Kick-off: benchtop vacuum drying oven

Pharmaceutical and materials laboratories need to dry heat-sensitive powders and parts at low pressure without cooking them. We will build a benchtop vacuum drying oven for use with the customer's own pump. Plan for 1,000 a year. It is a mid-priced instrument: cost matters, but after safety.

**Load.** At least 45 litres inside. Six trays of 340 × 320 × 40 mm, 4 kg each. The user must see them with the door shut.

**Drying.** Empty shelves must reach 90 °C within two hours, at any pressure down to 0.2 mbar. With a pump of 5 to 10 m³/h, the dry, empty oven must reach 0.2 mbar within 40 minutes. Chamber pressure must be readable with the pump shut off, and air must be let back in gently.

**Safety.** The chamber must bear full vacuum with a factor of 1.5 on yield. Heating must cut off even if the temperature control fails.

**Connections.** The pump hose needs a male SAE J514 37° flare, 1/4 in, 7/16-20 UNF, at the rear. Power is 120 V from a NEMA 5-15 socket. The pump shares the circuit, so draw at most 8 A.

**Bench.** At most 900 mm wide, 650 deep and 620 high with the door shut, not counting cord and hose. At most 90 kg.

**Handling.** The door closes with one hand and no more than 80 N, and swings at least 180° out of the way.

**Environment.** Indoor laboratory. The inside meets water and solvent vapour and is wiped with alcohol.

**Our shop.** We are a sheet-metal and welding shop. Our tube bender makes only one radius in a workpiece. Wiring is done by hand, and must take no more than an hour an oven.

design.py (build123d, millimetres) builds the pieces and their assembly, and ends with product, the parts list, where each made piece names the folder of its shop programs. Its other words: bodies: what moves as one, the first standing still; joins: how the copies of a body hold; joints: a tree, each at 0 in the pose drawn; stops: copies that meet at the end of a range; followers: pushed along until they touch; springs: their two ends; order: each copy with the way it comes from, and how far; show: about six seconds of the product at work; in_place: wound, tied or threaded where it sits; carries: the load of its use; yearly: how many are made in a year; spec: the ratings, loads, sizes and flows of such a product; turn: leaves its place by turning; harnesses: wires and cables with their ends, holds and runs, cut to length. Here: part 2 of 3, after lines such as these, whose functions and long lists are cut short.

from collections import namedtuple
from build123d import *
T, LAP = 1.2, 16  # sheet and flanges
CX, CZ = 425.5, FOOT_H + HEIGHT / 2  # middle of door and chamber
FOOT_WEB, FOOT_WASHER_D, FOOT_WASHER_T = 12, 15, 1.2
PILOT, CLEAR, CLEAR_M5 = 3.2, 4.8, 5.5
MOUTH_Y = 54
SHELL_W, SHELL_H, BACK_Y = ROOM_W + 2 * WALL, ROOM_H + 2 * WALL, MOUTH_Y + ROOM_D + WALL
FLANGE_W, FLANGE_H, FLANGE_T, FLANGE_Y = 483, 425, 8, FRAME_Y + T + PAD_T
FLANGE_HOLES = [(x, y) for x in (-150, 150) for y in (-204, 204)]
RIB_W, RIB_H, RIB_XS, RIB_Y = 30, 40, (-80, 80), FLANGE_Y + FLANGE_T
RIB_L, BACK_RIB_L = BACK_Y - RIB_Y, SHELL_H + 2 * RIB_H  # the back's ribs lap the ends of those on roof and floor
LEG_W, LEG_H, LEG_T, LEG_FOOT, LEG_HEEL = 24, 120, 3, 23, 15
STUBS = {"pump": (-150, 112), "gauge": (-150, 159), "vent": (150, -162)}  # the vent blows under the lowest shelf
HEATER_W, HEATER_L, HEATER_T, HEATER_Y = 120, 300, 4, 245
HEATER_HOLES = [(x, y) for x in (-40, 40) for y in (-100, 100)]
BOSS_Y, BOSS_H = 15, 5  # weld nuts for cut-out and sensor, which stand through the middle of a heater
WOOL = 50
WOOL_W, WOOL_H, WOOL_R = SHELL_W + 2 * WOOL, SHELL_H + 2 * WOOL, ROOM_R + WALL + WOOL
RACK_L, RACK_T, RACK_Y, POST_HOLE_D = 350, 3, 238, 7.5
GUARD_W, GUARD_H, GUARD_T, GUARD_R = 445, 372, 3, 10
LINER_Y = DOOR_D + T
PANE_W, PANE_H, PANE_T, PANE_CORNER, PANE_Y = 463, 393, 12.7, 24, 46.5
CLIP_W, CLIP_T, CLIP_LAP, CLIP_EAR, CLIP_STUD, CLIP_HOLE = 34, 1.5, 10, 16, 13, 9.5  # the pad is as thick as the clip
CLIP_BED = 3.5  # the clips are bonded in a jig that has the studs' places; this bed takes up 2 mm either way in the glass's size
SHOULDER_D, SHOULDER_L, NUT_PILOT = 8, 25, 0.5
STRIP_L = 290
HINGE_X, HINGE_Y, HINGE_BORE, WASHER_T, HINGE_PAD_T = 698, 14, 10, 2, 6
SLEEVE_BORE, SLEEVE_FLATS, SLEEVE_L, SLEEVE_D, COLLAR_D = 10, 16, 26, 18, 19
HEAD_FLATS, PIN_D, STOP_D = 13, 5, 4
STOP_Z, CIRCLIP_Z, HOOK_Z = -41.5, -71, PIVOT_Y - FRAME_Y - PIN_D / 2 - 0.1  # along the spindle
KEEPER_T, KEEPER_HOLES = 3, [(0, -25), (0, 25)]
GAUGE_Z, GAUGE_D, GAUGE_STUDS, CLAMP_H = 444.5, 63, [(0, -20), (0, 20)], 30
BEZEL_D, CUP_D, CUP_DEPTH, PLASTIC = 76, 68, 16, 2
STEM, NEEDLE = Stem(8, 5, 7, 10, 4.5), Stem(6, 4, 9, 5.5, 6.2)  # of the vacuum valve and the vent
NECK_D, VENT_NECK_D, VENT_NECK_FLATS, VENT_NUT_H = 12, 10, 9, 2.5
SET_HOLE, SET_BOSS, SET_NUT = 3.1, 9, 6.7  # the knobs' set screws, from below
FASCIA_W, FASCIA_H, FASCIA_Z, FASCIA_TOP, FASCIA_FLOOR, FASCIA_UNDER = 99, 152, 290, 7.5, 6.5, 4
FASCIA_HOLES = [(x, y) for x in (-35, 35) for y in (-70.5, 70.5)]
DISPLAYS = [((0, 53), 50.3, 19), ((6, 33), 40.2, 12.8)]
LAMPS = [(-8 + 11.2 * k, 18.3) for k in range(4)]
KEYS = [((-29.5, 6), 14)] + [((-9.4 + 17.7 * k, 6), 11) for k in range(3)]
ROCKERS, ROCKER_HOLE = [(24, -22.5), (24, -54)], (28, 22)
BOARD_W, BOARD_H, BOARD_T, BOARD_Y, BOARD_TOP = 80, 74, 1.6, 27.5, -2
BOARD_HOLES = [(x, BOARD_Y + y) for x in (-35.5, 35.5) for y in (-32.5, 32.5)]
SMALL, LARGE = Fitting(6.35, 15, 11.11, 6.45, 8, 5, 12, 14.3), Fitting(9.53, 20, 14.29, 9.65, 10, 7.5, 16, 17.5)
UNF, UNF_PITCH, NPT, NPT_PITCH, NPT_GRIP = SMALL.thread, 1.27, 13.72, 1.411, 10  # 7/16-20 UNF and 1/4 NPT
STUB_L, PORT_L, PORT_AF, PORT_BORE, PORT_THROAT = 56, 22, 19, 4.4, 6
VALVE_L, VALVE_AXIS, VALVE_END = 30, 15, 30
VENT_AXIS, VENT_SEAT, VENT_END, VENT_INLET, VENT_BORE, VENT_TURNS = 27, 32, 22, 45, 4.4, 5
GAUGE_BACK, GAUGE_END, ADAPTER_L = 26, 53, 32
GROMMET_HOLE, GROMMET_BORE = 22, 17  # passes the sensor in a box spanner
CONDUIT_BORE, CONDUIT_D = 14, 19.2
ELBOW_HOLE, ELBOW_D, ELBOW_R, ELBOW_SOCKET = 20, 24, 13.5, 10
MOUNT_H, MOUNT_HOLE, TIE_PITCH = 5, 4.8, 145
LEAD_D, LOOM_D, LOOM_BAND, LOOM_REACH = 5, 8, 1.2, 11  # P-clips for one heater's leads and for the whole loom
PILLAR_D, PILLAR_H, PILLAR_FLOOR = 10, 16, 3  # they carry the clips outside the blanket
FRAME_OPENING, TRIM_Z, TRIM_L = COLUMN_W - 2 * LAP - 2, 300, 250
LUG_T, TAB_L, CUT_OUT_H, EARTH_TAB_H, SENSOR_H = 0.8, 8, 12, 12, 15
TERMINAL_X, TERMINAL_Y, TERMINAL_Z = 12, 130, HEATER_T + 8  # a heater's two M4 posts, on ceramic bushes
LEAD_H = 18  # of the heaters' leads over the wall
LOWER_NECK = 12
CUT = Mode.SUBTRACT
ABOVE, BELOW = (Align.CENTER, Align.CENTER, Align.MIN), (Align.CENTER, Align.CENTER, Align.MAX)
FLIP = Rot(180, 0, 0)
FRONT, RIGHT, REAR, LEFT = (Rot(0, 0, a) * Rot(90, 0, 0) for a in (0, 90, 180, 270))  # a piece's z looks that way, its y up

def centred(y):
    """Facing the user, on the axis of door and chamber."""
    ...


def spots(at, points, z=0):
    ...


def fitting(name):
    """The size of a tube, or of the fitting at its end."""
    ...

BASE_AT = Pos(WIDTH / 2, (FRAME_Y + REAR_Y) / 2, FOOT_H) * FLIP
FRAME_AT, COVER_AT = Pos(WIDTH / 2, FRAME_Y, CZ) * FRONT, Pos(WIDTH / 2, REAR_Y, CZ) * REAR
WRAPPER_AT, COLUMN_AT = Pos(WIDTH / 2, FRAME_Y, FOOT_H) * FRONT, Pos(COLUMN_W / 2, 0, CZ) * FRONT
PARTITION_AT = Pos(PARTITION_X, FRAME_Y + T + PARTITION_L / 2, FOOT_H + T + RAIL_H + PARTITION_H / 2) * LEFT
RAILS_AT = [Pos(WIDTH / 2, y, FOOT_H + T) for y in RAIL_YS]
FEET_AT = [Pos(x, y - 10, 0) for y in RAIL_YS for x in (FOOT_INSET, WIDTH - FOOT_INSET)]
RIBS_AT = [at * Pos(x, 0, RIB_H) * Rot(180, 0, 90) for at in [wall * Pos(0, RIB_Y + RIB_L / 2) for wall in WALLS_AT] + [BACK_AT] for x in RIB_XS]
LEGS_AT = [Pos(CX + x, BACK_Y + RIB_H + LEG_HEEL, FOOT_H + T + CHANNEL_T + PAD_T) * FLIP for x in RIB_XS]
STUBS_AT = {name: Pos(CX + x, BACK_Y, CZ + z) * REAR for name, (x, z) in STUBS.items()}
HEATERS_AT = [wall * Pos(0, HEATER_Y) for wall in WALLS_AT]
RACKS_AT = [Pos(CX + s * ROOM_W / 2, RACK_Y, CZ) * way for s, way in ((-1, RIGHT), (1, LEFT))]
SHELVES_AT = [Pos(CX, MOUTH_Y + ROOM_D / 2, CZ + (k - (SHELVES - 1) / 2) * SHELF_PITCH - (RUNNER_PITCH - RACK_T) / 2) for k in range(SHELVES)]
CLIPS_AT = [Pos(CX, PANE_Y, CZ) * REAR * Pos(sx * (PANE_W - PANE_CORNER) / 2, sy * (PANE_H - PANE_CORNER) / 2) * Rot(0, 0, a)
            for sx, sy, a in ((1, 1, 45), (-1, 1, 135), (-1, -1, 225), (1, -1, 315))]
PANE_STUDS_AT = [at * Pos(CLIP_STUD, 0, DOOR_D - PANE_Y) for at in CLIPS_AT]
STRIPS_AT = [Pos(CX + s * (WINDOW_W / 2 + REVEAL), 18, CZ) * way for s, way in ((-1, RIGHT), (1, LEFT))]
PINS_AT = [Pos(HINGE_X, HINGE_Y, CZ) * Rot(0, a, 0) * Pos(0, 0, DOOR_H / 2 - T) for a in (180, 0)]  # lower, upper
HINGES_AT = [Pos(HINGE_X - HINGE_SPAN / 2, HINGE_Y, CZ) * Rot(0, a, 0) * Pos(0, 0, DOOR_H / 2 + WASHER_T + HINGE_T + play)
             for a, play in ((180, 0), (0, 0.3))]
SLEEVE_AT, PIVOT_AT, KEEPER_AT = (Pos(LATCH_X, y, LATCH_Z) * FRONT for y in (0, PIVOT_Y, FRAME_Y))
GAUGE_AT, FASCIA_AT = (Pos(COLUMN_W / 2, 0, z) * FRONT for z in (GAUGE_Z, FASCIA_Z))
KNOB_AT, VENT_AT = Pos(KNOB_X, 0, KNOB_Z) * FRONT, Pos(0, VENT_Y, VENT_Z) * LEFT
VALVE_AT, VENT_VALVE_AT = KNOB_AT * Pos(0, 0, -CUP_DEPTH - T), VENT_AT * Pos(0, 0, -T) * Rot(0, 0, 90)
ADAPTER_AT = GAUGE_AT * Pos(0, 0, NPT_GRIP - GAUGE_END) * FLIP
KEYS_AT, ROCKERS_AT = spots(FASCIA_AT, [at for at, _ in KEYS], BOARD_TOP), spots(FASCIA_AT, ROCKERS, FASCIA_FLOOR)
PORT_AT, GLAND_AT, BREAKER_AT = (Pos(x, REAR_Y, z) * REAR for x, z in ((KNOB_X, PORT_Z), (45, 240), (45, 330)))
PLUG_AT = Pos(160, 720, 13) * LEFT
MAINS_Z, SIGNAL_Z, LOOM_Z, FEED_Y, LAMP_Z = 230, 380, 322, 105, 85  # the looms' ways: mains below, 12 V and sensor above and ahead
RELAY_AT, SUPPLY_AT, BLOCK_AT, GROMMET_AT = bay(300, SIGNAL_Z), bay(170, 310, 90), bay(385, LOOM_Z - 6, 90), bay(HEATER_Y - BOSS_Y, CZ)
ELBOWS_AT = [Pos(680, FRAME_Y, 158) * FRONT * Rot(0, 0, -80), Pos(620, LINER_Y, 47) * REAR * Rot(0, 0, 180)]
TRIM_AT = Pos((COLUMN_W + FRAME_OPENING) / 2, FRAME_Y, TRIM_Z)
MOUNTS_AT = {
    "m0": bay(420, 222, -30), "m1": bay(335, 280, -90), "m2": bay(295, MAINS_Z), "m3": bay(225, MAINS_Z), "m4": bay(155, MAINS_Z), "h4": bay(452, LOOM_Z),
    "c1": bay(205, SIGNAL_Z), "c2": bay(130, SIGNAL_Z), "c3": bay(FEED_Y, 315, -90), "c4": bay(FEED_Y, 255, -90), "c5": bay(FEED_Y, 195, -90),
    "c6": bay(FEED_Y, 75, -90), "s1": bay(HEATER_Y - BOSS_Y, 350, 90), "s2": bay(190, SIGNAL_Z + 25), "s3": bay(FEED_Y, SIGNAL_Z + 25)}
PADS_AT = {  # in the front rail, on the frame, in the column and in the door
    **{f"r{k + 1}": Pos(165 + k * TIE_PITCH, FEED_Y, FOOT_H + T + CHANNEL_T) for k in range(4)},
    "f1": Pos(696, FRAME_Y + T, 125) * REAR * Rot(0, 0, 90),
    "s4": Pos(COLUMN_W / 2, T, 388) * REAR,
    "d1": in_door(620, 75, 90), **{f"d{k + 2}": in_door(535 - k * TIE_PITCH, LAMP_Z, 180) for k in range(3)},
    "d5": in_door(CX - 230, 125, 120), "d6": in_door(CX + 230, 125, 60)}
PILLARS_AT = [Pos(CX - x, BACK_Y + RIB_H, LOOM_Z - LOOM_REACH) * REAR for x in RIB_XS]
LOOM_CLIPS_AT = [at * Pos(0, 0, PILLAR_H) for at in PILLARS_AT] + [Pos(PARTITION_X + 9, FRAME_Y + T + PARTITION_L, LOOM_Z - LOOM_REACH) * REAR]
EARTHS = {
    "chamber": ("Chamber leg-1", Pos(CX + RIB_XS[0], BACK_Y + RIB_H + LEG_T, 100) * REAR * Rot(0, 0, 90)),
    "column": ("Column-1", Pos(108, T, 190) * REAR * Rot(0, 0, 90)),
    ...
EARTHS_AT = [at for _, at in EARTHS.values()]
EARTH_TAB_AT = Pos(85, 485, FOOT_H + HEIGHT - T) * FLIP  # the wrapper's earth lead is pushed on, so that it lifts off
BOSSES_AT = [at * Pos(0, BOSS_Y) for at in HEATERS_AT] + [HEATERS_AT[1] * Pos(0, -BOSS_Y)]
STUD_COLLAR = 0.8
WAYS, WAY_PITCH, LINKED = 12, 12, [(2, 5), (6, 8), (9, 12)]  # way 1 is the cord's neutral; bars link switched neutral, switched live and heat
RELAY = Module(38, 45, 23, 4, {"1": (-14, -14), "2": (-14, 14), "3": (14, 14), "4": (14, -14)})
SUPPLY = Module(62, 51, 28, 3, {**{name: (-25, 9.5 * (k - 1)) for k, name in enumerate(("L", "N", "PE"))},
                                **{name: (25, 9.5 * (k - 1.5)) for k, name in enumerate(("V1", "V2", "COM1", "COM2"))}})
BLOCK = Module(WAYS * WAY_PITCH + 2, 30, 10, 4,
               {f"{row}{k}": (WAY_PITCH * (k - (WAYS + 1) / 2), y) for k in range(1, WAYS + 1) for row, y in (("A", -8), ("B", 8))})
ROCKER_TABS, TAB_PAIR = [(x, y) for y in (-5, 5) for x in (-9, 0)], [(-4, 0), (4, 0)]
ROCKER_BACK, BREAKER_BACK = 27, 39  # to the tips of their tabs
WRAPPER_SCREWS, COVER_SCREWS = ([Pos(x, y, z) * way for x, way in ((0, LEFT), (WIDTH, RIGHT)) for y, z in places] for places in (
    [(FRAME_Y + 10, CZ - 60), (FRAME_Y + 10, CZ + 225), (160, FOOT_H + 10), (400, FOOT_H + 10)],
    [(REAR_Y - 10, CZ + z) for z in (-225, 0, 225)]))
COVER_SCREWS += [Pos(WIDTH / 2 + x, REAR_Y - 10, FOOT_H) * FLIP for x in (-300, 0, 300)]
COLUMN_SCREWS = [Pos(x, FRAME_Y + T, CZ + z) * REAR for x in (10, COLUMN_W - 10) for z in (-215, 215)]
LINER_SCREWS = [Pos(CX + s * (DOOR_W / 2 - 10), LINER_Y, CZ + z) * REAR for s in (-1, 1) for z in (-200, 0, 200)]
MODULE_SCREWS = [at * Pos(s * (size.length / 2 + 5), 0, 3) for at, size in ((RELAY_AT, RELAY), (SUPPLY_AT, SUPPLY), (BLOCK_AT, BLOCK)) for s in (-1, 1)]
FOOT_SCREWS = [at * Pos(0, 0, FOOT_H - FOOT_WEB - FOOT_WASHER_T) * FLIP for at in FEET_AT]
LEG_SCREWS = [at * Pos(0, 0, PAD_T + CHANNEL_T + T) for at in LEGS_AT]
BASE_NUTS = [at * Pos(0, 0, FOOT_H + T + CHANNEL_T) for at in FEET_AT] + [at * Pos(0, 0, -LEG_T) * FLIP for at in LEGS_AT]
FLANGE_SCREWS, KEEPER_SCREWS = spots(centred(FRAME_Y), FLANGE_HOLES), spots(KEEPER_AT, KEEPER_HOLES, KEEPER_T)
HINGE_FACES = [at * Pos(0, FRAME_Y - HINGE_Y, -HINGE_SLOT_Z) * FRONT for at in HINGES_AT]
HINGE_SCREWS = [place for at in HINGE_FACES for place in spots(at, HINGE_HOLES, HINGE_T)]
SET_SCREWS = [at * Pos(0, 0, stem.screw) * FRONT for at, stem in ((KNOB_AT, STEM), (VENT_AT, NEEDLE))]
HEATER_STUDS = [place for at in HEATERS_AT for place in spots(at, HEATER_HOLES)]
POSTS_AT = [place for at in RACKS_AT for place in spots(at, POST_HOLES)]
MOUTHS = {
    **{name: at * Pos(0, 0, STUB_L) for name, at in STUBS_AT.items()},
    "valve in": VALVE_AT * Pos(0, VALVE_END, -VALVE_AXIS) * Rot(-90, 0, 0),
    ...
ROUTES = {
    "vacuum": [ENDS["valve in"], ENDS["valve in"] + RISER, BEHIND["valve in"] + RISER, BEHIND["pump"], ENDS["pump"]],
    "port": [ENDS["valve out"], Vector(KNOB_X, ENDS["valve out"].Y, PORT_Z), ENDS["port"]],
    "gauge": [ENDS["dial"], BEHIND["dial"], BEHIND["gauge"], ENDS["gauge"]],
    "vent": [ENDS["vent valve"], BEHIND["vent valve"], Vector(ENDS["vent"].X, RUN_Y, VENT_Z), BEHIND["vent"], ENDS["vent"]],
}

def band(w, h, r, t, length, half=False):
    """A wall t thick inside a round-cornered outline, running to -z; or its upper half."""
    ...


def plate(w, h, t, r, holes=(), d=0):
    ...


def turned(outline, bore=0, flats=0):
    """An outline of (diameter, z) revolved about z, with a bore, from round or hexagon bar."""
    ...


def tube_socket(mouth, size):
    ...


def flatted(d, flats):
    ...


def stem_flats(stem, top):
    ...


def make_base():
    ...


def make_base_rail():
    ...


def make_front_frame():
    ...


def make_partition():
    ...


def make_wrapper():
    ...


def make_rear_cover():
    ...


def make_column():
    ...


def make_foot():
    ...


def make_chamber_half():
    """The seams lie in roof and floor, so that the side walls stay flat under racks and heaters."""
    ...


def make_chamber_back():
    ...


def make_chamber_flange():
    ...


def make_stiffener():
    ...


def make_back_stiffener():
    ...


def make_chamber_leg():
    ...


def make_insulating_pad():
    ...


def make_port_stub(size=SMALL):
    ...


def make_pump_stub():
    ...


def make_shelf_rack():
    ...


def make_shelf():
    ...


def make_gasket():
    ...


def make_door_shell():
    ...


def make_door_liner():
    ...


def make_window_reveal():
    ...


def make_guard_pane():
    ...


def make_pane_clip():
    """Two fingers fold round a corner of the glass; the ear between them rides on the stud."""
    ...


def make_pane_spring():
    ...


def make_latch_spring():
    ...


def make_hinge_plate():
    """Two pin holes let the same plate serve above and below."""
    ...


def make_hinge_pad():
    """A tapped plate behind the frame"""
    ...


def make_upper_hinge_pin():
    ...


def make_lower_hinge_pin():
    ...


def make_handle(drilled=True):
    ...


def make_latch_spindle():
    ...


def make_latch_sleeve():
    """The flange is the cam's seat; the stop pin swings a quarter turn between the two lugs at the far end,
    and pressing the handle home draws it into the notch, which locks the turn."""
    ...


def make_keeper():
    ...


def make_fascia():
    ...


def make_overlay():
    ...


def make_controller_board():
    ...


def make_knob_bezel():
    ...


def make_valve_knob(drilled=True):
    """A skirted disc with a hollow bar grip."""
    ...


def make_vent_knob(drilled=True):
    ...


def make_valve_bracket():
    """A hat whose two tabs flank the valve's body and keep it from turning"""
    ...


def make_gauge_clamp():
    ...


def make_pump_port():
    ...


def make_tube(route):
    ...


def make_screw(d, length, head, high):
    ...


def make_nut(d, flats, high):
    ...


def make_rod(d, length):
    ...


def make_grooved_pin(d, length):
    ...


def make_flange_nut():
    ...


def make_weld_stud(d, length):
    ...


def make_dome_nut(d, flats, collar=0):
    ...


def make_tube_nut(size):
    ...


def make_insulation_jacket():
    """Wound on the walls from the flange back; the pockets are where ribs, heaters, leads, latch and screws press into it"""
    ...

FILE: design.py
def make_back_insulation():
    with BuildPart() as p:
        add(plate(WOOL_W, WOOL_H, WOOL, WOOL_R, STUBS.values(), 22))
        with BuildSketch():
            with GridLocations(SHELL_W + 2 * LEAD_H, 1, 2, 1):  # heater leads
                Circle(8)
            with GridLocations(1, SHELL_H + 2 * LEAD_H, 1, 2):
                Circle(8)
            with Locations([(x, LOOM_Z - LOOM_REACH - CZ) for x in RIB_XS]):
                Circle(PILLAR_D / 2)
            with Locations([(x, LEGS_AT[0].position.Z - CZ) for x in RIB_XS]):
                Rectangle(RIB_W, 2 * LEG_H + 6)
        extrude(amount=WOOL, mode=CUT)
        with Locations([(x, 0, WOOL) for x in RIB_XS]):
            Box(RIB_W, BACK_RIB_L, RIB_H, align=BELOW, mode=CUT)
    return p.part


def make_pane():
    with BuildPart() as p:
        Box(PANE_W, PANE_H, PANE_T, align=ABOVE)
        chamfer(p.edges().filter_by(Axis.Z), PANE_CORNER)
    return p.part


def make_clip_pad():
    with BuildPart() as p:
        with Locations(((CLIP_BED - CLIP_LAP) / 2, 0, -PANE_T / 2)):
            Box(CLIP_LAP + CLIP_BED, CLIP_W, PANE_T + 2 * CLIP_T)
        fillet(p.edges().filter_by(Axis.Y).group_by(Axis.X)[-1], CLIP_T)
        Box(CLIP_LAP, CLIP_W, PANE_T, align=(Align.MAX, Align.CENTER, Align.MAX), mode=CUT)
    return p.part


def make_valve():
    with BuildPart() as p:
        Box(26, VALVE_L, 28, align=BELOW)
        fillet(p.edges().filter_by(Axis.X), 1.5)
        Cylinder(NECK_D / 2, 10, align=ABOVE)
        with Locations((0, 0, -VALVE_AXIS)):
            Cylinder(LARGE.thread / 2, 2 * VALVE_END, rotation=(90, 0, 0))
            Cylinder(LARGE.bore / 2, 2 * VALVE_END, rotation=(90, 0, 0), mode=CUT)
            Sphere(8, mode=CUT)
            Cylinder(STEM.d / 2 + 0.02, 30, align=ABOVE, mode=CUT)
        for s in (-1, 1):
            tube_socket(Pos(0, s * VALVE_END, -VALVE_AXIS) * FRONT, LARGE)
    return p.part


def make_valve_stem():
    top = VALVE_AXIS + T + CUP_DEPTH + STEM.top
    with BuildPart() as p:
        Sphere(7.98)
        Cylinder(STEM.d / 2, top, align=ABOVE)
        Cylinder(LARGE.bore / 2, 20, rotation=(90, 0, 0), mode=CUT)
        stem_flats(STEM, top)
    return p.part


def make_vent_valve():
    """Air enters under the seat and leaves at the side; two flats on the neck key it in the panel."""
    side = Pos(0, 0, -VENT_AXIS) * Rot(-90, 0, 0)
    with BuildPart() as p:
        Box(16, 16, VENT_SEAT + 3, align=BELOW)
        extrude(flatted(VENT_NECK_D, VENT_NECK_FLATS), amount=T + VENT_NUT_H + 0.3)
        Cylinder(UNF / 2, VENT_INLET, align=BELOW)
        add(side * make_rod(UNF, VENT_END))
        add(side * make_rod(SMALL.bore, VENT_END), mode=CUT)
        add(turned([(VENT_BORE, -VENT_INLET), (VENT_BORE, -VENT_SEAT), (11, -VENT_SEAT), (11, -22), (NEEDLE.d, -22), (NEEDLE.d, 5)]), mode=CUT)
        tube_socket(side * Pos(0, 0, VENT_END), SMALL)
    return p.part


def make_vent_needle():
    with BuildPart() as p:
        add(turned([(VENT_BORE - 2, -VENT_SEAT - 2), (NEEDLE.d, NEEDLE.d - VENT_BORE - VENT_SEAT), (NEEDLE.d, T + NEEDLE.top)]))
        stem_flats(NEEDLE, T + NEEDLE.top)
    return p.part


def make_gauge():
    """EN 837-1 back connection: 1/4 NPT behind a 14 mm square."""
    with BuildPart() as p:
        add(turned([(NPT, -GAUGE_END), (NPT, -GAUGE_BACK), (GAUGE_D, -GAUGE_BACK), (GAUGE_D, 0), (69, 0), (69, 7)]))
        fillet(p.edges().sort_by(Axis.Z)[-1], 4)
        Cylinder(29.5, 7, align=ABOVE, mode=CUT)
        with Locations((0, 0, -GAUGE_BACK)):
            Box(14, 14, 12, align=BELOW)
            with Locations(GAUGE_STUDS):
                Cylinder(2, 16, align=BELOW)
        add(turned([(3, -GAUGE_END), (3, -GAUGE_BACK)]), mode=CUT)
    return p.part


def make_gauge_adapter():
    with BuildPart() as p:
        add(turned([(21.5, 0), (21.5, 20), (UNF, 20), (UNF, ADAPTER_L)], SMALL.bore, 19))
        Cylinder(NPT / 2, NPT_GRIP + 4, align=ABOVE, mode=CUT)
        tube_socket((0, 0, ADAPTER_L), SMALL)
    return p.part


def make_gauge_dial():
    """0 to 30 inHg over 270 degrees."""
    with BuildPart() as p:
        Cylinder(29.5, 2, align=ABOVE)
        with BuildSketch(Plane.XY.offset(2)):
            for count, length, wide in ((61, 3, 0.5), (7, 5.5, 1)):
                with PolarLocations(20 + length / 2, count, -45, 270, endpoint=True):
                    Rectangle(length, wide)
        extrude(amount=-0.8, mode=CUT)
        with Locations((-4.5, -15, 2), (4.5, -15, 2)):
            Cylinder(1.7, 0.5, align=ABOVE)
        Hole(1)
    return p.part


def make_gauge_needle():
    with BuildPart() as p:
        with BuildSketch(Plane.XY.offset(3)):
            Polygon((-13, -1.5), (25, -0.3), (25, 0.3), (-13, 1.5), align=None)
            Circle(2.7)
        extrude(amount=0.6)
        Cylinder(0.97, 3, align=ABOVE)
    return p.part


def make_display(w, h):
    """Four digits of seven segments."""
    a = 0.18 * h
    with BuildPart() as p:
        Box(w, h, 8.5, align=ABOVE)
        with BuildSketch(Plane.XY.offset(8.5)), GridLocations(w / 4, 1, 4, 1):
            with GridLocations(1, 2 * a, 1, 3):
                Rectangle(1.5 * a, 0.4 * a)
            with GridLocations(2 * a, 2 * a, 2, 2):
                Rectangle(0.4 * a, 1.7 * a)
        extrude(amount=-1, mode=CUT)
    return p.part


def make_key_switch():
    return plate(6, 6, 3.5, 0.3, [(0, 0)], 3.55)


def make_key(d):
    return turned([(3.5, 0.3), (3.5, 4.5), (d, 4.5), (d, 9.7), (d - 1.5, 10.3)])


def make_rocker_switch():
    w, h = ROCKER_HOLE
    with BuildPart() as p:
        Box(31, 26, 2.5, align=ABOVE)
        chamfer(p.edges().group_by(Axis.Z)[-1], 1)
        Box(w - 0.2, h - 0.2, 18, align=BELOW)
        with BuildSketch(Plane.XZ), Locations((0, FASCIA_UNDER - FASCIA_FLOOR)):
            Polygon((w / 2 + 0.5, 0), (-w / 2 - 0.5, 0), (0.2 - w / 2, -5), (w / 2 - 0.2, -5), align=None)  # barbs
        extrude(amount=4, both=True)
        Box(22.5, 18.5, 16, mode=CUT)
        with Locations([(x, y, -18) for x, y in ROCKER_TABS]):
            Box(0.8, 6.3, ROCKER_BACK - 18, align=BELOW)
    return p.part


def make_rocker():
    with BuildPart() as p:
        with BuildSketch(Plane.XZ):
            Polygon((-10.5, -2), (10.5, -2), (10.2, 5), (0, 3.8), (-10.2, 5), align=None)
        extrude(amount=9.2, both=True)
    return p.part


def make_heater():
    with BuildPart() as p:
        add(plate(HEATER_W, HEATER_L, HEATER_T, 2, HEATER_HOLES, 9))
        with GridLocations(1, 2 * BOSS_Y, 1, 2):
            Hole(8)
        with Locations((0, TERMINAL_Y, TERMINAL_Z)), GridLocations(2 * TERMINAL_X, 1, 2, 1):
            add(turned([(11, HEATER_T - TERMINAL_Z), (11, 0), (4, 0), (4, 6)]))
            add(Pos(0, 0, LUG_T) * make_nut(4, 7, 3.2))
    return p.part


def make_thermostat():
    with BuildPart() as p:
        add(turned([(6, -4), (6, 0), (19, 0), (19, 3), (15.8, 3), (15.8, CUT_OUT_H)], flats=17))
        with Locations(TAB_PAIR):
            Box(0.8, 6.3, CUT_OUT_H + TAB_L, align=ABOVE)
    return p.part


def make_module(length, width, height, screw, terminals):
    with BuildPart() as p:
        add(plate(length + 20, width, 3, 2, [(s * (length / 2 + 5), 0) for s in (-1, 1)], CLEAR))
        Box(length, width, height, align=ABOVE)
        with Locations([(x, y, height + LUG_T) for x, y in terminals.values()]):
            add(make_screw(screw, 5, 1.8 * screw, 2.5))
    return p.part


def make_terminal_block():
    with BuildPart() as p:
        add(make_module(*BLOCK))
        with GridLocations(WAY_PITCH, 1, WAYS + 1, 1):
            Box(2, BLOCK.width, BLOCK.height + 7, align=ABOVE)
        for first, last in LINKED:
            with Locations((WAY_PITCH * (first + last - WAYS - 1) / 2, 0, BLOCK.height)):
                Box(WAY_PITCH * (last - first) + 6, 4, 8, align=ABOVE)
    return p.part


def make_tie_mount(base, peg=False):
    """A saddle whose tunnel takes the tie, on an adhesive base or with a barbed peg."""
    with BuildPart() as p:
        add(plate(base, base, 1.5, 1.5))
        Box(9, 5, MOUNT_H, align=ABOVE)
        with Locations((0, 0, 1.5)):
            Box(5, 5, 2, align=ABOVE, mode=CUT)
        if peg:
            add(turned([(3, -6), (MOUNT_HOLE + 1, -T), (MOUNT_HOLE, -T), (MOUNT_HOLE, 0)]))
    return p.part


def make_loom_clip(d):
    with BuildPart() as p:
        with BuildSketch(Plane.YZ):
            with Locations((-6, 0)):
                Rectangle(LOOM_REACH + 6, 2 * LOOM_BAND, align=Align.MIN)
            with Locations((LOOM_REACH, d / 2 + LOOM_BAND)):
                Circle(d / 2 + LOOM_BAND)
                Circle(d / 2, mode=CUT)
        extrude(amount=6, both=True)
        Hole(2.6)
    return p.part


def make_clip_pillar():
    with BuildPart() as p:
        Cylinder(PILLAR_D / 2, PILLAR_H, align=ABOVE)
        with Locations((0, 0, PILLAR_H)):
            Hole(2.5, PILLAR_H - PILLAR_FLOOR)
    return p.part


def make_earth_tab():
    with BuildPart() as p:
        Box(8, 8, 0.8, align=ABOVE)
        Box(0.8, 6.3, EARTH_TAB_H, align=ABOVE)
    return p.part


def snap_neck(hole):
    """Barb and groove of what snaps into a hole in the sheet."""
    return [(hole - 1, -5), (hole + 1, -T), (hole, -T), (hole, 0)]


def make_grommet():
    return turned([*snap_neck(GROMMET_HOLE), (GROMMET_HOLE + 3, 0), (GROMMET_HOLE + 3, 2)], GROMMET_BORE)


def make_elbow():
    """Its socket holds the conduit along x, flat on the panel."""
    with BuildPart() as p:
        with BuildSketch():
            Circle(ELBOW_HOLE / 2 + 1.5)
            Circle(CONDUIT_BORE / 2, mode=CUT)
        revolve(axis=Axis((ELBOW_R, 0, 0), (0, 1, 0)), revolution_arc=90)
        add(turned(snap_neck(ELBOW_HOLE), CONDUIT_BORE + 0.5))
        with Locations(Pos(ELBOW_R, 0, ELBOW_R) * Rot(0, 90, 0)):
            add(turned([(ELBOW_D, 0), (ELBOW_D, ELBOW_SOCKET)], CONDUIT_D))
    return p.part


def make_edge_trim():
    """Grips the edges of front frame and column together."""
    with BuildPart() as p:
        with BuildSketch():
            with Locations((2.5, 0)):
                RectangleRounded(9, 2 * T + 3, 1.4)
            Rectangle(9, 2 * T, align=(Align.MIN, Align.CENTER), mode=CUT)
        extrude(amount=TRIM_L / 2, both=True)
    return p.part


def make_breaker():
    with BuildPart() as p:
        Box(15, 30, 30, align=BELOW)
        add(turned([(NECK_D, 0), (NECK_D, 10), (7, 10), (7, 14)]))
        with Locations(TAB_PAIR):
            Box(0.8, 6.3, BREAKER_BACK, align=BELOW)
    return p.part


def make_plug():
    """NEMA 5-15P."""
    with BuildPart() as p:
        add(plate(26, 26, 35, 6))
        with Locations((-6.35, 3, 35), (6.35, 3, 35)):
            Box(1.5, 6.35, 16, align=ABOVE)
        with Locations((0, -8.9, 35)):
            Cylinder(2.4, 21, align=ABOVE)
    return p.part


if __name__ == "__main__":
    rail, foot, half, rib, leg = make_base_rail(), make_foot(), make_chamber_half(), make_stiffener(), make_chamber_leg()
    pad, stub, post, rack, shelf = make_insulating_pad(), make_port_stub(), make_weld_stud(5, 8), make_shelf_rack(), make_shelf()
    back_rib, clip, clip_pad, spring = make_back_stiffener(), make_pane_clip(), make_clip_pad(), make_pane_spring()
    hinge, hinge_pad, heater = make_hinge_plate(), make_hinge_pad(), make_heater()
    screw, long_screw, sheet_screw = make_screw(5, 12, 9.5, 2.75), make_screw(5, 16, 9.5, 2.75), make_screw(4.2, 9.5, 8, 3.5)
    set_screw = turned([(2.3, -6), (3, -5.6), (3, 0)])
    weld_stud, boss, cut_out = make_weld_stud(6, 12), make_nut(6, 11, BOSS_H), make_thermostat()
    shoulder_screw = turned([(6, -11), (6, 0), (SHOULDER_D, 0), (SHOULDER_D, SHOULDER_L), (13, SHOULDER_L), (13, SHOULDER_L + 5.5)])
    pilot_nut = turned([(12.5, -5), (12.5, 0), (SHOULDER_D, 0), (SHOULDER_D, NUT_PILOT)], 6, 11)
    nut, lock_nut, panel_nut, dome_nut = make_flange_nut(), make_nut(5, 8, 6.2), make_nut(12, 18, 6), make_dome_nut(5, 8, 11.8)
    tube_nut, line_nut = make_tube_nut(SMALL), make_tube_nut(LARGE)
    elbow, tie_mount, tie_pad = make_elbow(), make_tie_mount(12, peg=True), make_tie_mount(19)
    assembly = Compound(children=[
        BASE_AT * make_base(),  # Base-1
        *[at * rail for at in RAILS_AT],  # Base rail
        FRAME_AT * make_front_frame(),  # Front frame-1
        PARTITION_AT * make_partition(),  # Partition-1
        WRAPPER_AT * make_wrapper(),  # Wrapper-1
        COVER_AT * make_rear_cover(),  # Rear cover-1
        COLUMN_AT * make_column(),  # Column-1
        *[at * foot for at in FEET_AT],  # Foot
        *[at * make_screw(5, 25, 9.5, 2.75) for at in FOOT_SCREWS],  # Foot screw
        *[at * FLIP * turned([(FOOT_WASHER_D, 0), (FOOT_WASHER_D, FOOT_WASHER_T)], 5.3) for at in FOOT_SCREWS],  # Foot washer
        *[at * long_screw for at in LEG_SCREWS],  # Leg screw
        *[at * lock_nut for at in BASE_NUTS],  # Base nut
        *[at * sheet_screw for at in WRAPPER_SCREWS],  # Wrapper screw
        *[at * sheet_screw for at in COVER_SCREWS],  # Cover screw
        *[at * sheet_screw for at in COLUMN_SCREWS],  # Column screw
        *[centred(MOUTH_Y) * Rot(0, 0, a) * half for a in (90, 270)],  # Chamber half
        centred(BACK_Y) * make_chamber_back(),  # Chamber back-1
        centred(RIB_Y) * make_chamber_flange(),  # Chamber flange-1
        *[at * rib for at in RIBS_AT[:8]],  # Stiffener
        *[at * back_rib for at in RIBS_AT[8:]],  # Back stiffener
        *[at * leg for at in LEGS_AT],  # Chamber leg
        *[at * pad for at in spots(centred(FLANGE_Y), FLANGE_HOLES) + LEGS_AT],  # Insulating pad
        *[at * screw for at in FLANGE_SCREWS],  # Chamber screw
        *[STUBS_AT[name] * stub for name in ("gauge", "vent")],  # Port stub
        STUBS_AT["pump"] * make_pump_stub(),  # Pump stub-1
        *[at * post for at in POSTS_AT],  # Rack post
        *[at * rack for at in RACKS_AT],  # Shelf rack
        *[at * Pos(0, 0, RACK_T) * dome_nut for at in POSTS_AT],  # Rack nut
        *[at * shelf for at in SHELVES_AT],  # Shelf
        centred(FLANGE_Y) * make_gasket(),  # Gasket-1
        *[at * heater for at in HEATERS_AT[::2]],  # Heater
        *[at * heater for at in HEATERS_AT[1::2]],  # Side heater
        *[at * weld_stud for at in HEATER_STUDS],  # Weld stud
        *[at * Pos(0, 0, HEATER_T) * nut for at in HEATER_STUDS],  # Stud nut
        *[at * boss for at in BOSSES_AT],  # Wall nut
        *[at * Pos(0, 0, BOSS_H) * cut_out for at in BOSSES_AT[:4]],  # Limit thermostat
        BOSSES_AT[4] * Pos(0, 0, BOSS_H) * turned([(6, -4), (6, 0), (11.4, 0), (11.4, 5), (5, 5), (5, SENSOR_H)], flats=10),  # Sensor-1
        centred(RIB_Y) * make_insulation_jacket(),  # Insulation jacket-1
        *[centred(y) * band(WOOL_W + 1, WOOL_H + 1, WOOL_R + 0.5, 0.5, 8) for y in (150, 370)],  # Jacket tie
        centred(BACK_Y + WOOL) * make_back_insulation(),  # Back insulation-1
        centred(0) * make_door_shell(),  # Door shell-1
        centred(LINER_Y) * make_door_liner(),  # Door liner-1
        centred(T + GUARD_T) * make_window_reveal(),  # Window reveal-1
        centred(T + GUARD_T) * make_guard_pane(),  # Guard pane-1
        *[at * sheet_screw for at in LINER_SCREWS],  # Liner screw
        *[at * plate(10, STRIP_L, 2.5, 1) for at in STRIPS_AT],  # LED strip
        centred(PANE_Y) * make_pane(),  # Glass pane-1
        *[at * clip for at in CLIPS_AT],  # Pane clip
        *[at * clip_pad for at in CLIPS_AT],  # Clip pad
        *[at * Pos(0, 0, NUT_PILOT) * shoulder_screw for at in PANE_STUDS_AT],  # Pane stud
        *[at * Pos(0, 0, T) * spring for at in PANE_STUDS_AT],  # Pane spring
        *[at * pilot_nut for at in PANE_STUDS_AT],  # Pane nut
        *[at * hinge for at in HINGES_AT],  # Hinge plate
        *[at * Pos(0, 0, -T) * FLIP * hinge_pad for at in HINGE_FACES],  # Hinge pad
        *[at * screw for at in HINGE_SCREWS],  # Hinge screw
        *[at * FLIP * make_nut(8, 13, 12) for at in PINS_AT],  # Weld nut
        *[at * Pos(0, 0, T) * turned([(20, 0), (20, WASHER_T)], 10.5) for at in PINS_AT],  # Thrust washer
        PINS_AT[0] * make_lower_hinge_pin(),  # Lower hinge pin-1
        PINS_AT[0] * Pos(0, 0, LOWER_NECK) * Rot(0, 0, 30) * make_dome_nut(8, 13),  # Dome nut-1
        PINS_AT[1] * make_upper_hinge_pin(),  # Upper hinge pin-1
        PIVOT_AT * make_handle(),  # Handle-1
        PIVOT_AT * make_latch_spindle(),  # Latch spindle-1
        PIVOT_AT * Rot(0, 90, 0) * Pos(0, 0, -12) * make_grooved_pin(PIN_D, 24),  # Pivot pin-1
        PIVOT_AT * Pos(0, 8, STOP_Z) * FRONT * make_grooved_pin(STOP_D, 16),  # Stop pin-1
        PIVOT_AT * Pos(0, 11, HOOK_Z) * FRONT * make_grooved_pin(PIN_D, 22),  # Hook pin-1
        PIVOT_AT * Pos(0, 0, CIRCLIP_Z - 1) * turned([(16, 0), (16, 1)], 8),  # Circlip-1
        PIVOT_AT * Pos(0, 0, CIRCLIP_Z) * make_latch_spring(),  # Latch spring-1
        SLEEVE_AT * make_latch_sleeve(),  # Latch sleeve-1
        SLEEVE_AT * Pos(0, 0, -T) * Rot(180, 0, 30) * make_nut(SLEEVE_D, 27, 9),  # Sleeve nut-1
        KEEPER_AT * make_keeper(),  # Keeper-1
        *[at * screw for at in KEEPER_SCREWS],  # Keeper screw
        *[at * FLIP * turned([(6.4, -0.9), (6.4, 0), (8.7, 0), (8.7, 2)], 5) for at in spots(KEEPER_AT, KEEPER_HOLES, -T)],  # Clinch nut
        GAUGE_AT * make_gauge(),  # Gauge-1
        GAUGE_AT * make_gauge_dial(),  # Gauge dial-1
        GAUGE_AT * Rot(0, 0, -45) * make_gauge_needle(),  # Gauge needle-1
        GAUGE_AT * Pos(0, 0, 5) * make_rod(59, 1.5),  # Gauge lens-1
        GAUGE_AT * Pos(0, 0, -T - CLAMP_H) * make_gauge_clamp(),  # Gauge clamp-1
        *[at * FLIP * turned([(8, 0), (8, 5.2), (16, 5.2), (16, 9.2)], 4) for at in spots(GAUGE_AT, GAUGE_STUDS, -T - CLAMP_H)],  # Thumb nut
        ADAPTER_AT * make_gauge_adapter(),  # Gauge adapter-1
        VALVE_AT * make_valve_bracket(),  # Valve bracket-1
        VALVE_AT * make_valve(),  # Valve-1
        VALVE_AT * Pos(0, 0, -VALVE_AXIS) * make_valve_stem(),  # Valve stem-1
        VENT_VALVE_AT * make_vent_valve(),  # Vent valve-1
        VENT_AT * Pos(0, 0, -T) * make_vent_needle(),  # Vent needle-1
        VENT_AT * make_nut(VENT_NECK_D, 13, VENT_NUT_H),  # Vent nut-1
        *[at * panel_nut for at in (VALVE_AT * Pos(0, 0, T + PLASTIC), BREAKER_AT)],  # Panel nut
        KNOB_AT * make_knob_bezel(),  # Knob bezel-1
        KNOB_AT * make_valve_knob(),  # Valve knob-1
        VENT_AT * make_vent_knob(),  # Vent knob-1

        *[at * Pos(0, 0, stem.flats / 2 + 6) * set_screw for at, stem in zip(SET_SCREWS, (STEM, NEEDLE))],  # Set screw
        *[at * Pos(0, 0, SET_NUT) * Rot(180, 0, 90) * make_nut(3, 5.5, 2.4) for at in SET_SCREWS],  # Knob nut
        Pos(ROUTES["vacuum"][0]) * make_tube("vacuum"),  # Vacuum tube-1
        Pos(ROUTES["port"][0]) * make_tube("port"),  # Port tube-1
        Pos(ROUTES["gauge"][0]) * make_tube("gauge"),  # Gauge tube-1
        Pos(ROUTES["vent"][0]) * make_tube("vent"),  # Vent tube-1
        *[at * tube_nut for name, at in MOUTHS.items() if fitting(name) == SMALL],  # Tube nut
        *[at * line_nut for name, at in MOUTHS.items() if fitting(name) == LARGE],  # Pump line nut
        VENT_VALVE_AT * Pos(0, 0, -VENT_INLET) * FLIP * tube_nut,  # Vent filter-1
        PORT_AT * make_pump_port(),  # Pump port-1
        PORT_AT * Pos(0, 0, -T) * FLIP * make_nut(LARGE.thread, PORT_AF, 6.4),  # Port nut-1
        FASCIA_AT * make_fascia(),  # Fascia-1
        FASCIA_AT * Pos(0, 0, FASCIA_FLOOR) * make_overlay(),  # Overlay-1
        *[at * FLIP * make_screw(2.2, 6.5, 4.2, 1.8) for at in spots(FASCIA_AT, FASCIA_HOLES, -T)],  # Fascia screw
        FASCIA_AT * Pos(0, 0, BOARD_TOP - BOARD_T) * make_controller_board(),  # Controller board-1
        *[at * FLIP * make_screw(2.9, 8, 5.5, 2.4) for at in spots(FASCIA_AT, BOARD_HOLES, BOARD_TOP - BOARD_T)],  # Board screw
        FASCIA_AT * Pos(*DISPLAYS[0][0], BOARD_TOP) * make_display(*DISPLAYS[0][1:]),  # Red display-1
        FASCIA_AT * Pos(*DISPLAYS[1][0], BOARD_TOP) * make_display(*DISPLAYS[1][1:]),  # Green display-1
        *[at * turned([(4.5, 0), (4.5, 4), (3, 4), (3, 8), (1.5, 9)]) for at in spots(FASCIA_AT, LAMPS, BOARD_TOP)],  # Status LED
        *[at * make_key_switch() for at in KEYS_AT],  # Key switch
        KEYS_AT[0] * make_key(KEYS[0][1]),  # Set key-1
        *[at * make_key(KEYS[1][1]) for at in KEYS_AT[1:]],  # Arrow key
        ROCKERS_AT[0] * make_rocker_switch(),  # Light switch-1
        ROCKERS_AT[0] * Rot(0, -8, 0) * make_rocker(),  # Light rocker-1
        ROCKERS_AT[1] * make_rocker_switch(),  # Rocker switch-1
        ROCKERS_AT[1] * Rot(0, -8, 0) * make_rocker(),  # Rocker-1
        RELAY_AT * make_module(*RELAY),  # Relay-1
        SUPPLY_AT * make_module(*SUPPLY),  # Power supply-1
        BLOCK_AT * make_terminal_block(),  # Terminal block-1
        *[at * sheet_screw for at in MODULE_SCREWS],  # Module screw
        *[at * weld_stud for at in EARTHS_AT],  # Earth stud
        *[at * Pos(0, 0, STUD_COLLAR + LUG_T) * nut for at in EARTHS_AT],  # Earth nut
        EARTH_TAB_AT * make_earth_tab(),  # Earth tab-1
        BREAKER_AT * Pos(0, 0, -T) * make_breaker(),  # Breaker-1
        GLAND_AT * turned([(16, -8), (16, 0), (21.3, 0), (21.3, 19), (15.2, 25)], 8),  # Cord gland-1
        GLAND_AT * Pos(0, 0, -T) * FLIP * make_nut(16, 22, 5),  # Gland nut-1
        GROMMET_AT * make_grommet(),  # Lead grommet-1
        *[at * elbow for at in ELBOWS_AT],  # Conduit elbow
        TRIM_AT * make_edge_trim(),  # Edge trim-1
        *[at * tie_mount for at in MOUNTS_AT.values()],  # Tie mount
        *[at * tie_pad for at in PADS_AT.values()],  # Tie pad
        *[at * make_clip_pillar() for at in PILLARS_AT],  # Clip pillar
        LOOM_CLIPS_AT[0] * make_loom_clip(LEAD_D),  # Lead clip-1
        *[at * make_loom_clip(LOOM_D) for at in LOOM_CLIPS_AT[1:]],  # Loom clip
        *[at * Pos(0, 0, 2 * LOOM_BAND) * screw for at in LOOM_CLIPS_AT[:2]],  # Pillar screw
        LOOM_CLIPS_AT[2] * Pos(0, 0, 2 * LOOM_BAND) * sheet_screw,  # Clip screw-1
        PLUG_AT * make_plug(),  # Mains plug-1
    ])


def copies(name, *numbers):
    """copies("Foot", 4) are Foot-1 to Foot-4, copies("Foot", 3, 4) the last two."""
    first, last = numbers if len(numbers) > 1 else (1, *numbers)
    return [f"{name}-{k}" for k in range(first, last + 1)]


def made(material, finish, *names):
    return {name: {"folder": name.lower().replace(" ", "_"), "material": material, "finish": finish} for name in names}


def bought(name, finish, material=None, grams=None, **more):
    return {key: value for key, value in dict(bought=name, finish=finish, material=material, grams=grams, **more).items() if value}


def thread(male, d, pitch, start, end):
    ends = [point if isinstance(point, tuple) else (0, 0, point) for point in (start, end)]
    return {"male": male, "d": d, "pitch": pitch, "from": ends[0], "to": ends[1]}


def point(at, x=0, y=0, z=0):
    return (at * Pos(x, y, z)).position


def axis(at):
    return [round(v, 4) for v in at.z_axis.direction]


def put(names, way=None, travel=30):
    return {"put": [names] if isinstance(names, str) else names, **({"from": way, "travel": travel} if way else {})}


def group(name, *steps):
    return {"group": name, "steps": list(steps)}


def earth(part, *names):
    return [f"Earth {part}-{list(EARTHS).index(name) + 1}" for name in names]


def joint(name, kind, on, moves, at, way, limits, **more):
    return {"name": name, "type": kind, "on": on, "moves": moves, "at": at.position, "axis": way, "range": limits, **more}


UP, DOWN, FORE, AFT, WEST, EAST = [0, 0, 1], [0, 0, -1], [0, -1, 0], [0, 1, 0], [-1, 0, 0], [1, 0, 0]
STEEL, STAINLESS, WHITE, BRIGHT, GREY = "steel DC01", "stainless steel 304", "white paint", "stainless steel", "#aab0b4 plastic"
VALVE = "stainless panel ball valve, 3/8 in compression, PTFE seats, quarter-turn stops"
VENT = "stainless panel needle valve, angle pattern, 1/4 in compression, PTFE packing, shuts with 0.3 N m"
GAUGE = "vacuum gauge 63 mm, 0 to 30 inHg, 1/4 NPT back connection"
KEY, ROCKER, LIGHT_ROCKER = "tactile switch 6 x 6 with round cap", "lit two-pole rocker switch 250 V 16 A", "lit rocker switch 12 V 16 A"
HEATERS = ["Heater-1", "Side heater-1", "Heater-2", "Side heater-2"]
KEY_CAPS = ["Set key-1", *copies("Arrow key", 3)]
PAD_SEATS = {"r": "Base rail-1", "f": "Front frame-1", "s": "Column-1", "d": "Door liner-1"}
RAIL_PADS, FRAME_PADS, COLUMN_PADS, DOOR_PADS = ([f"Tie pad-{k}" for k, name in enumerate(PADS_AT, 1) if name[0] == seat] for seat in PAD_SEATS)
UNLATCHED = {"lift": 90, "latch.turn": 90}
NUT_ON = {name: f"{nut}-{k}" for nut, size in (("Tube nut", SMALL), ("Pump line nut", LARGE))
          for k, name in enumerate([name for name in MOUTHS if fitting(name) == size], 1)}


def chamber_half(at):
    return "Chamber half-1" if at.position.X < CX else "Chamber half-2"


# Wiring: crimped terminals with one wire to each screw, tab and stud

def end(copy, by, at, pins, z, out, **more):
    """Terminals at the pins (x, y) of what sits at 'at', z above it; the wires leave along 'out', in its frame."""
    places = {str(name): point(at, x, y, z) for name, (x, y) in (pins.items() if isinstance(pins, dict) else enumerate(pins, 1))}
    return {"on": copy, "by": by, "at": sum(places.values(), Vector()) / len(places), "out": point(at, *out) - at.position, "pins": places, **more}


def forks(copy, at, module, out, pins, **more):
    return end(copy, f"fork M{module.screw}", at, {pin: module.terminals[pin] for pin in pins.split()}, module.height, out, row=axis(at), **more)


def block(pins, **more):
    """Row A faces forward, row B toward cord and heaters."""
    return forks("Terminal block-1", BLOCK_AT, BLOCK, (0, -1 if pins[0] == "A" else 1), pins, **more)


def rings(*names, **more):
    return {name: end(*earth("stud", name), "ring M6", at, [(0, 0)], STUD_COLLAR, (1, 0), row=axis(at), **more)
            for name, (_, at) in EARTHS.items() if name in names}


def rocker(copy, at):
    """Tabs 1 and 3 are fed; 2 and 4 are switched, with the lamp between them."""
    return end(copy, "spade 6.3", at, ROCKER_TABS, -ROCKER_BACK, DOWN, after=COLUMN_ON)


def breaker(tab, **more):
    return end("Breaker-1", "spade 6.3", BREAKER_AT, {tab: TAB_PAIR[-tab]}, -BREAKER_BACK - T, DOWN, **more)


def along(at, x=0, y=0, z=0):
    return {"at": point(at, x, y, z), "along": at.x_axis.direction}


def ties(names, d, **more):
    """Ties round a bundle that is d across."""
    return {name: {"tie": f"{piece}-{k}", **along(at, z=MOUNT_H + d / 2), **more} for piece, places in (("Tie mount", MOUNTS_AT), ("Tie pad", PADS_AT))
            for k, (name, at) in enumerate(places.items(), 1) if name in names.split()}


def taped(x, z, way):
    """Glass-cloth tape on the foil of the back's blanket."""
    return {"by": "tape", "on": "Back insulation-1", "at": (x, BACK_Y + WOOL + 4, z), "along": way, "after": "Pillar screw-1"}


def covered(cover, *via, **more):
    return {"via": list(via), "cover": cover, **more}


def dressed(*via):
    return {"via": list(via), "dressed": True}


# Every mains wire bears the breaker's 10 A; under the blanket it is nickel-plated, for 250 C, in glass-fibre sleeve, with nickel terminals
MAINS, HOT, PE, GLASS = "AWG16 silicone", "AWG16 PTFE", "AWG16 silicone green-yellow", "white sleeve"
MAINS_AMPS, HEAT_AMPS, SUPPLY_AMPS, STRIP_AMPS = 7, 6.7, 0.3, 0.25
WALL_AMPS = {"roof": 0.67, "left": 2.67, "floor": 0.67, "right": 2.67}
MODULES_ON, CHAMBER_IN, COLUMN_ON, COVER_ON, DOOR_HUNG = "Module screw-1", "Clip screw-1", "Edge trim-1", "Mains plug-1", "Dome nut-1"
DOOR_PLUG = (696, 80, 80)  # where the door parts from the cabinet, reached with the wrapper off

# The earth core has the most slack, so that it lets go last
CORD = {
    "name": "Mains cord", "after": COVER_ON,
    "ends": {"plug": {"on": "Mains plug-1", "by": "mould", "at": PLUG_AT.position, "out": EAST},
             "cores": {"by": "strip", "at": point(GLAND_AT, z=-20), "along": FORE}, "breaker": breaker(1), "block": block("B1"), **rings("pe cord")},
    "holds": {"gland": {"by": "Cord gland-1", "at": point(GLAND_AT, z=15), "along": FORE}},
    "runs": [["plug", 1500, (560, 730, 4), (630, 670, 4), (560, 610, 4), (200, 610, 4), (70, 620, 80), (45, 600, 200), "gland", 35, "cores"],
             covered("sleeve", "cores", 120, "breaker"), covered("white sleeve", "cores", 135, "block"), ["cores", 150, (85, 460, 285), "pe cord"]],
    "cables": [{"kind": "3x1.3 SJT cable", "d": 8, "from": "plug", "to": "cores",
                "cores": [["L_IN", "1", "1", "black", MAINS_AMPS], ["N_IN", "2", "2", "white", MAINS_AMPS], ["PE", "3", "3", "green-yellow", 0]]}],
    "wires": [["L_IN", "cores.1", "breaker.1", "AWG16 black", MAINS_AMPS], ["N_IN", "cores.2", "block.B1", "AWG16 white", MAINS_AMPS],
              ["PE", "cores.3", "pe cord.1", "AWG16 green-yellow"]]}

MAINS_LOOM = {
    "name": "Mains loom", "after": MODULES_ON,
    "ends": {"breaker": breaker(2, after=COVER_ON), "power": rocker("Rocker switch-1", ROCKERS_AT[1]),
             "neutral": block("A1 A2 A3"), "live": block("A6 A7"), "link": block("A8"), "heat": block("A12"),
             **{f"relay {pin}": forks("Relay-1", RELAY_AT, RELAY, (-1, 0), pin) for pin in "12"},
             "supply": forks("Power supply-1", SUPPLY_AT, SUPPLY, (-1, 0), "L N PE"), **rings("pe supply")},
    "holds": {**ties("m0", 3), **ties("m1 m4", 6), **ties("m2 m3", 8.5)},
    "runs": [["live", 53, "m1", 72, "m2", 70, "m3", 70, "m4"], covered("sleeve", "m4", 135, (105, 105, 228), "power"), ["breaker", 150, "m0", 127, "m2"],
             ["neutral", 82, "m2"], ["m3", 82, "supply"], ["pe supply", 78, "m3"], ["link", 60, "relay 1"], ["relay 2", 48, "heat"]],
    "wires": [["L_FUSED", "breaker.2", "power.1", f"{MAINS} black", MAINS_AMPS], ["N_IN", "neutral.A1", "power.3", f"{MAINS} white", MAINS_AMPS],
              ["L", "power.2", "live.A6", f"{MAINS} brown", MAINS_AMPS], ["N", "power.4", "neutral.A2", f"{MAINS} grey", MAINS_AMPS],
              ["L", "live.A7", "supply.L", f"{MAINS} brown", SUPPLY_AMPS], ["N", "neutral.A3", "supply.N", f"{MAINS} grey", SUPPLY_AMPS],
              ["L", "link.A8", "relay 1.1", f"{MAINS} brown", HEAT_AMPS], ["L_HEAT", "relay 2.2", "heat.A12", f"{MAINS} orange", HEAT_AMPS],
              ["PE", "pe supply.1", "supply.PE", PE]]}

# Laid on the bare chamber; each wall's pair is threaded through the back's blanket, and the pairs are then gathered and clipped
HEATER_LOOM = {
    "name": "Heater loom", "after": "Limit thermostat-4",
    "ends": {"feeds": block("B9 B10 B11 B12", after=CHAMBER_IN), "returns": block("B2 B3 B4 B5", after=CHAMBER_IN),
             **rings("chamber"), **rings("pe chamber", after=CHAMBER_IN)},
    "holds": {**{f"h{k}": {"by": clip, "after": clip, **along(LOOM_CLIPS_AT[k - 1], 0, LOOM_REACH, d / 2 + LOOM_BAND)}
                 for k, clip, d in ((1, "Lead clip-1", LEAD_D), (2, "Loom clip-1", LOOM_D), (3, "Loom clip-2", LOOM_D))},
              **ties("h4", LOOM_D, after=CHAMBER_IN), "t1": taped(CX, 425, DOWN), "t2": taped(CX, 145, UP), "t3": taped(400, 230, UP),
              "t4": taped(605, 305, WEST), "t5": taped(245, LOOM_Z, WEST), "t6": taped(CX, LOOM_Z, WEST)},
    "runs": [covered(GLASS, "t4", 103, "h1", 82, "t6", 82, "h2", 102, "t5", 102, "h3", 37, "h4"),
             covered(GLASS, "t1", 142, "h2"), covered(GLASS, "t2", 89, "t3", 118, "h2"),
             ["chamber", 140, "t3"], ["h4", 70, "feeds"], ["h4", 70, "returns"], ["h4", 75, "pe chamber"]],
    "wires": [["PE", "pe chamber.1", "chamber.1", f"{HOT} green-yellow"]]}
for k, ((wall, amps), heater, at, hold) in enumerate(zip(WALL_AMPS.items(), HEATERS, HEATERS_AT, ("t1", "h3", "t2", "t4"))):
    tab_in, tab_out, post_in, post_out = (f"{wall} {part} {way}" for part in ("cut-out", "heater") for way in ("in", "out"))
    for name, tab in zip((tab_in, tab_out), TAB_PAIR):
        HEATER_LOOM["ends"][name] = end(f"Limit thermostat-{k + 1}", "flag 6.3", BOSSES_AT[k], [tab], BOSS_H + CUT_OUT_H + TAB_L - 2, (0, 1), row=axis(at))
    for name, s in ((post_in, -1), (post_out, 1)):
        HEATER_LOOM["ends"][name] = end(heater, "ring M4", at, [(-s * TERMINAL_X, TERMINAL_Y)], TERMINAL_Z, (0, s), row=axis(at))
    HEATER_LOOM["holds"][wall] = {"at": point(at, -5, HEATER_L / 2 + 15, LEAD_H), "along": AFT}
    HEATER_LOOM["runs"] += [dressed(tab_in, 146, point(at, -1, TERMINAL_Y, LEAD_H + 5), wall), [tab_out, 100, post_in], [post_out, 26, wall],
                            covered(GLASS, wall, 135 if hold == "h3" else 117, point(at, 0, BACK_Y + WOOL - HEATER_Y, LEAD_H), hold)]
    HEATER_LOOM["wires"] += [["L_HEAT", f"feeds.B{9 + k}", f"{tab_in}.1", f"{HOT} orange", amps],
                             [f"L_{wall.upper()}", f"{tab_out}.1", f"{post_in}.1", f"{HOT} orange", amps],
                             ["N", f"{post_out}.1", f"returns.B{2 + k}", f"{HOT} grey", amps]]

# The door's feed lies in the front rail, and is laid before the chamber covers it
CONTROL_LOOM = {
    "name": "Control loom", "after": MODULES_ON,
    "ends": {"supply": forks("Power supply-1", SUPPLY_AT, SUPPLY, (1, 0), "V1 V2 COM1 COM2"), "relay": forks("Relay-1", RELAY_AT, RELAY, (1, 0), "3 4"),
             **{ref: {"board": "Controller board-1", "ref": ref, "after": COLUMN_ON} for ref in ("J1", "J2")}, "light": rocker("Light switch-1", ROCKERS_AT[0]),
             "door": {"by": "Micro-Fit 3", "at": DOOR_PLUG, "out": DOWN, "row": AFT, "mates": "Door lead.plug"}, **rings("pe door")},
    "holds": {**ties("c1 c3", 3), **ties("c2 c4 c5 c6 r1 r2 r3 r4", 5)},
    "runs": [["relay", 74, "c1", 75, "c2", 80, "c3", 110, "light"], ["supply", 63, "c2"], ["pe door", 60, "c6"],
             covered("twisted", "c2", 135, "J1"), covered("twisted", "c2", 140, "J2"),
             covered("sleeve", "light", 100, "c4", 60, "c5", 120, "c6", 64, "r1", TIE_PITCH, "r2", TIE_PITCH, "r3", TIE_PITCH, "r4", 115, (670, 102, 46), "door")],
    "wires": [["+12V", "supply.V1", "J1.1", "AWG24 red", 0.2], ["GND", "supply.COM1", "J1.2", "AWG24 blue", 0.2],
              ["+12V", "J2.1", "relay.3", "AWG24 red", 0.01], ["RELAY", "J2.2", "relay.4", "AWG24 violet", 0.01],
              ["+12V", "supply.V2", "light.1", "AWG20 red", 2 * STRIP_AMPS], ["GND", "supply.COM2", "light.3", "AWG20 blue", 2 * STRIP_AMPS],
              ["LED+", "light.2", "door.1", "AWG20 red", 2 * STRIP_AMPS], ["LED-", "light.4", "door.2", "AWG20 blue", 2 * STRIP_AMPS],
              ["PE", "pe door.1", "door.3", "AWG18 green-yellow"]]}
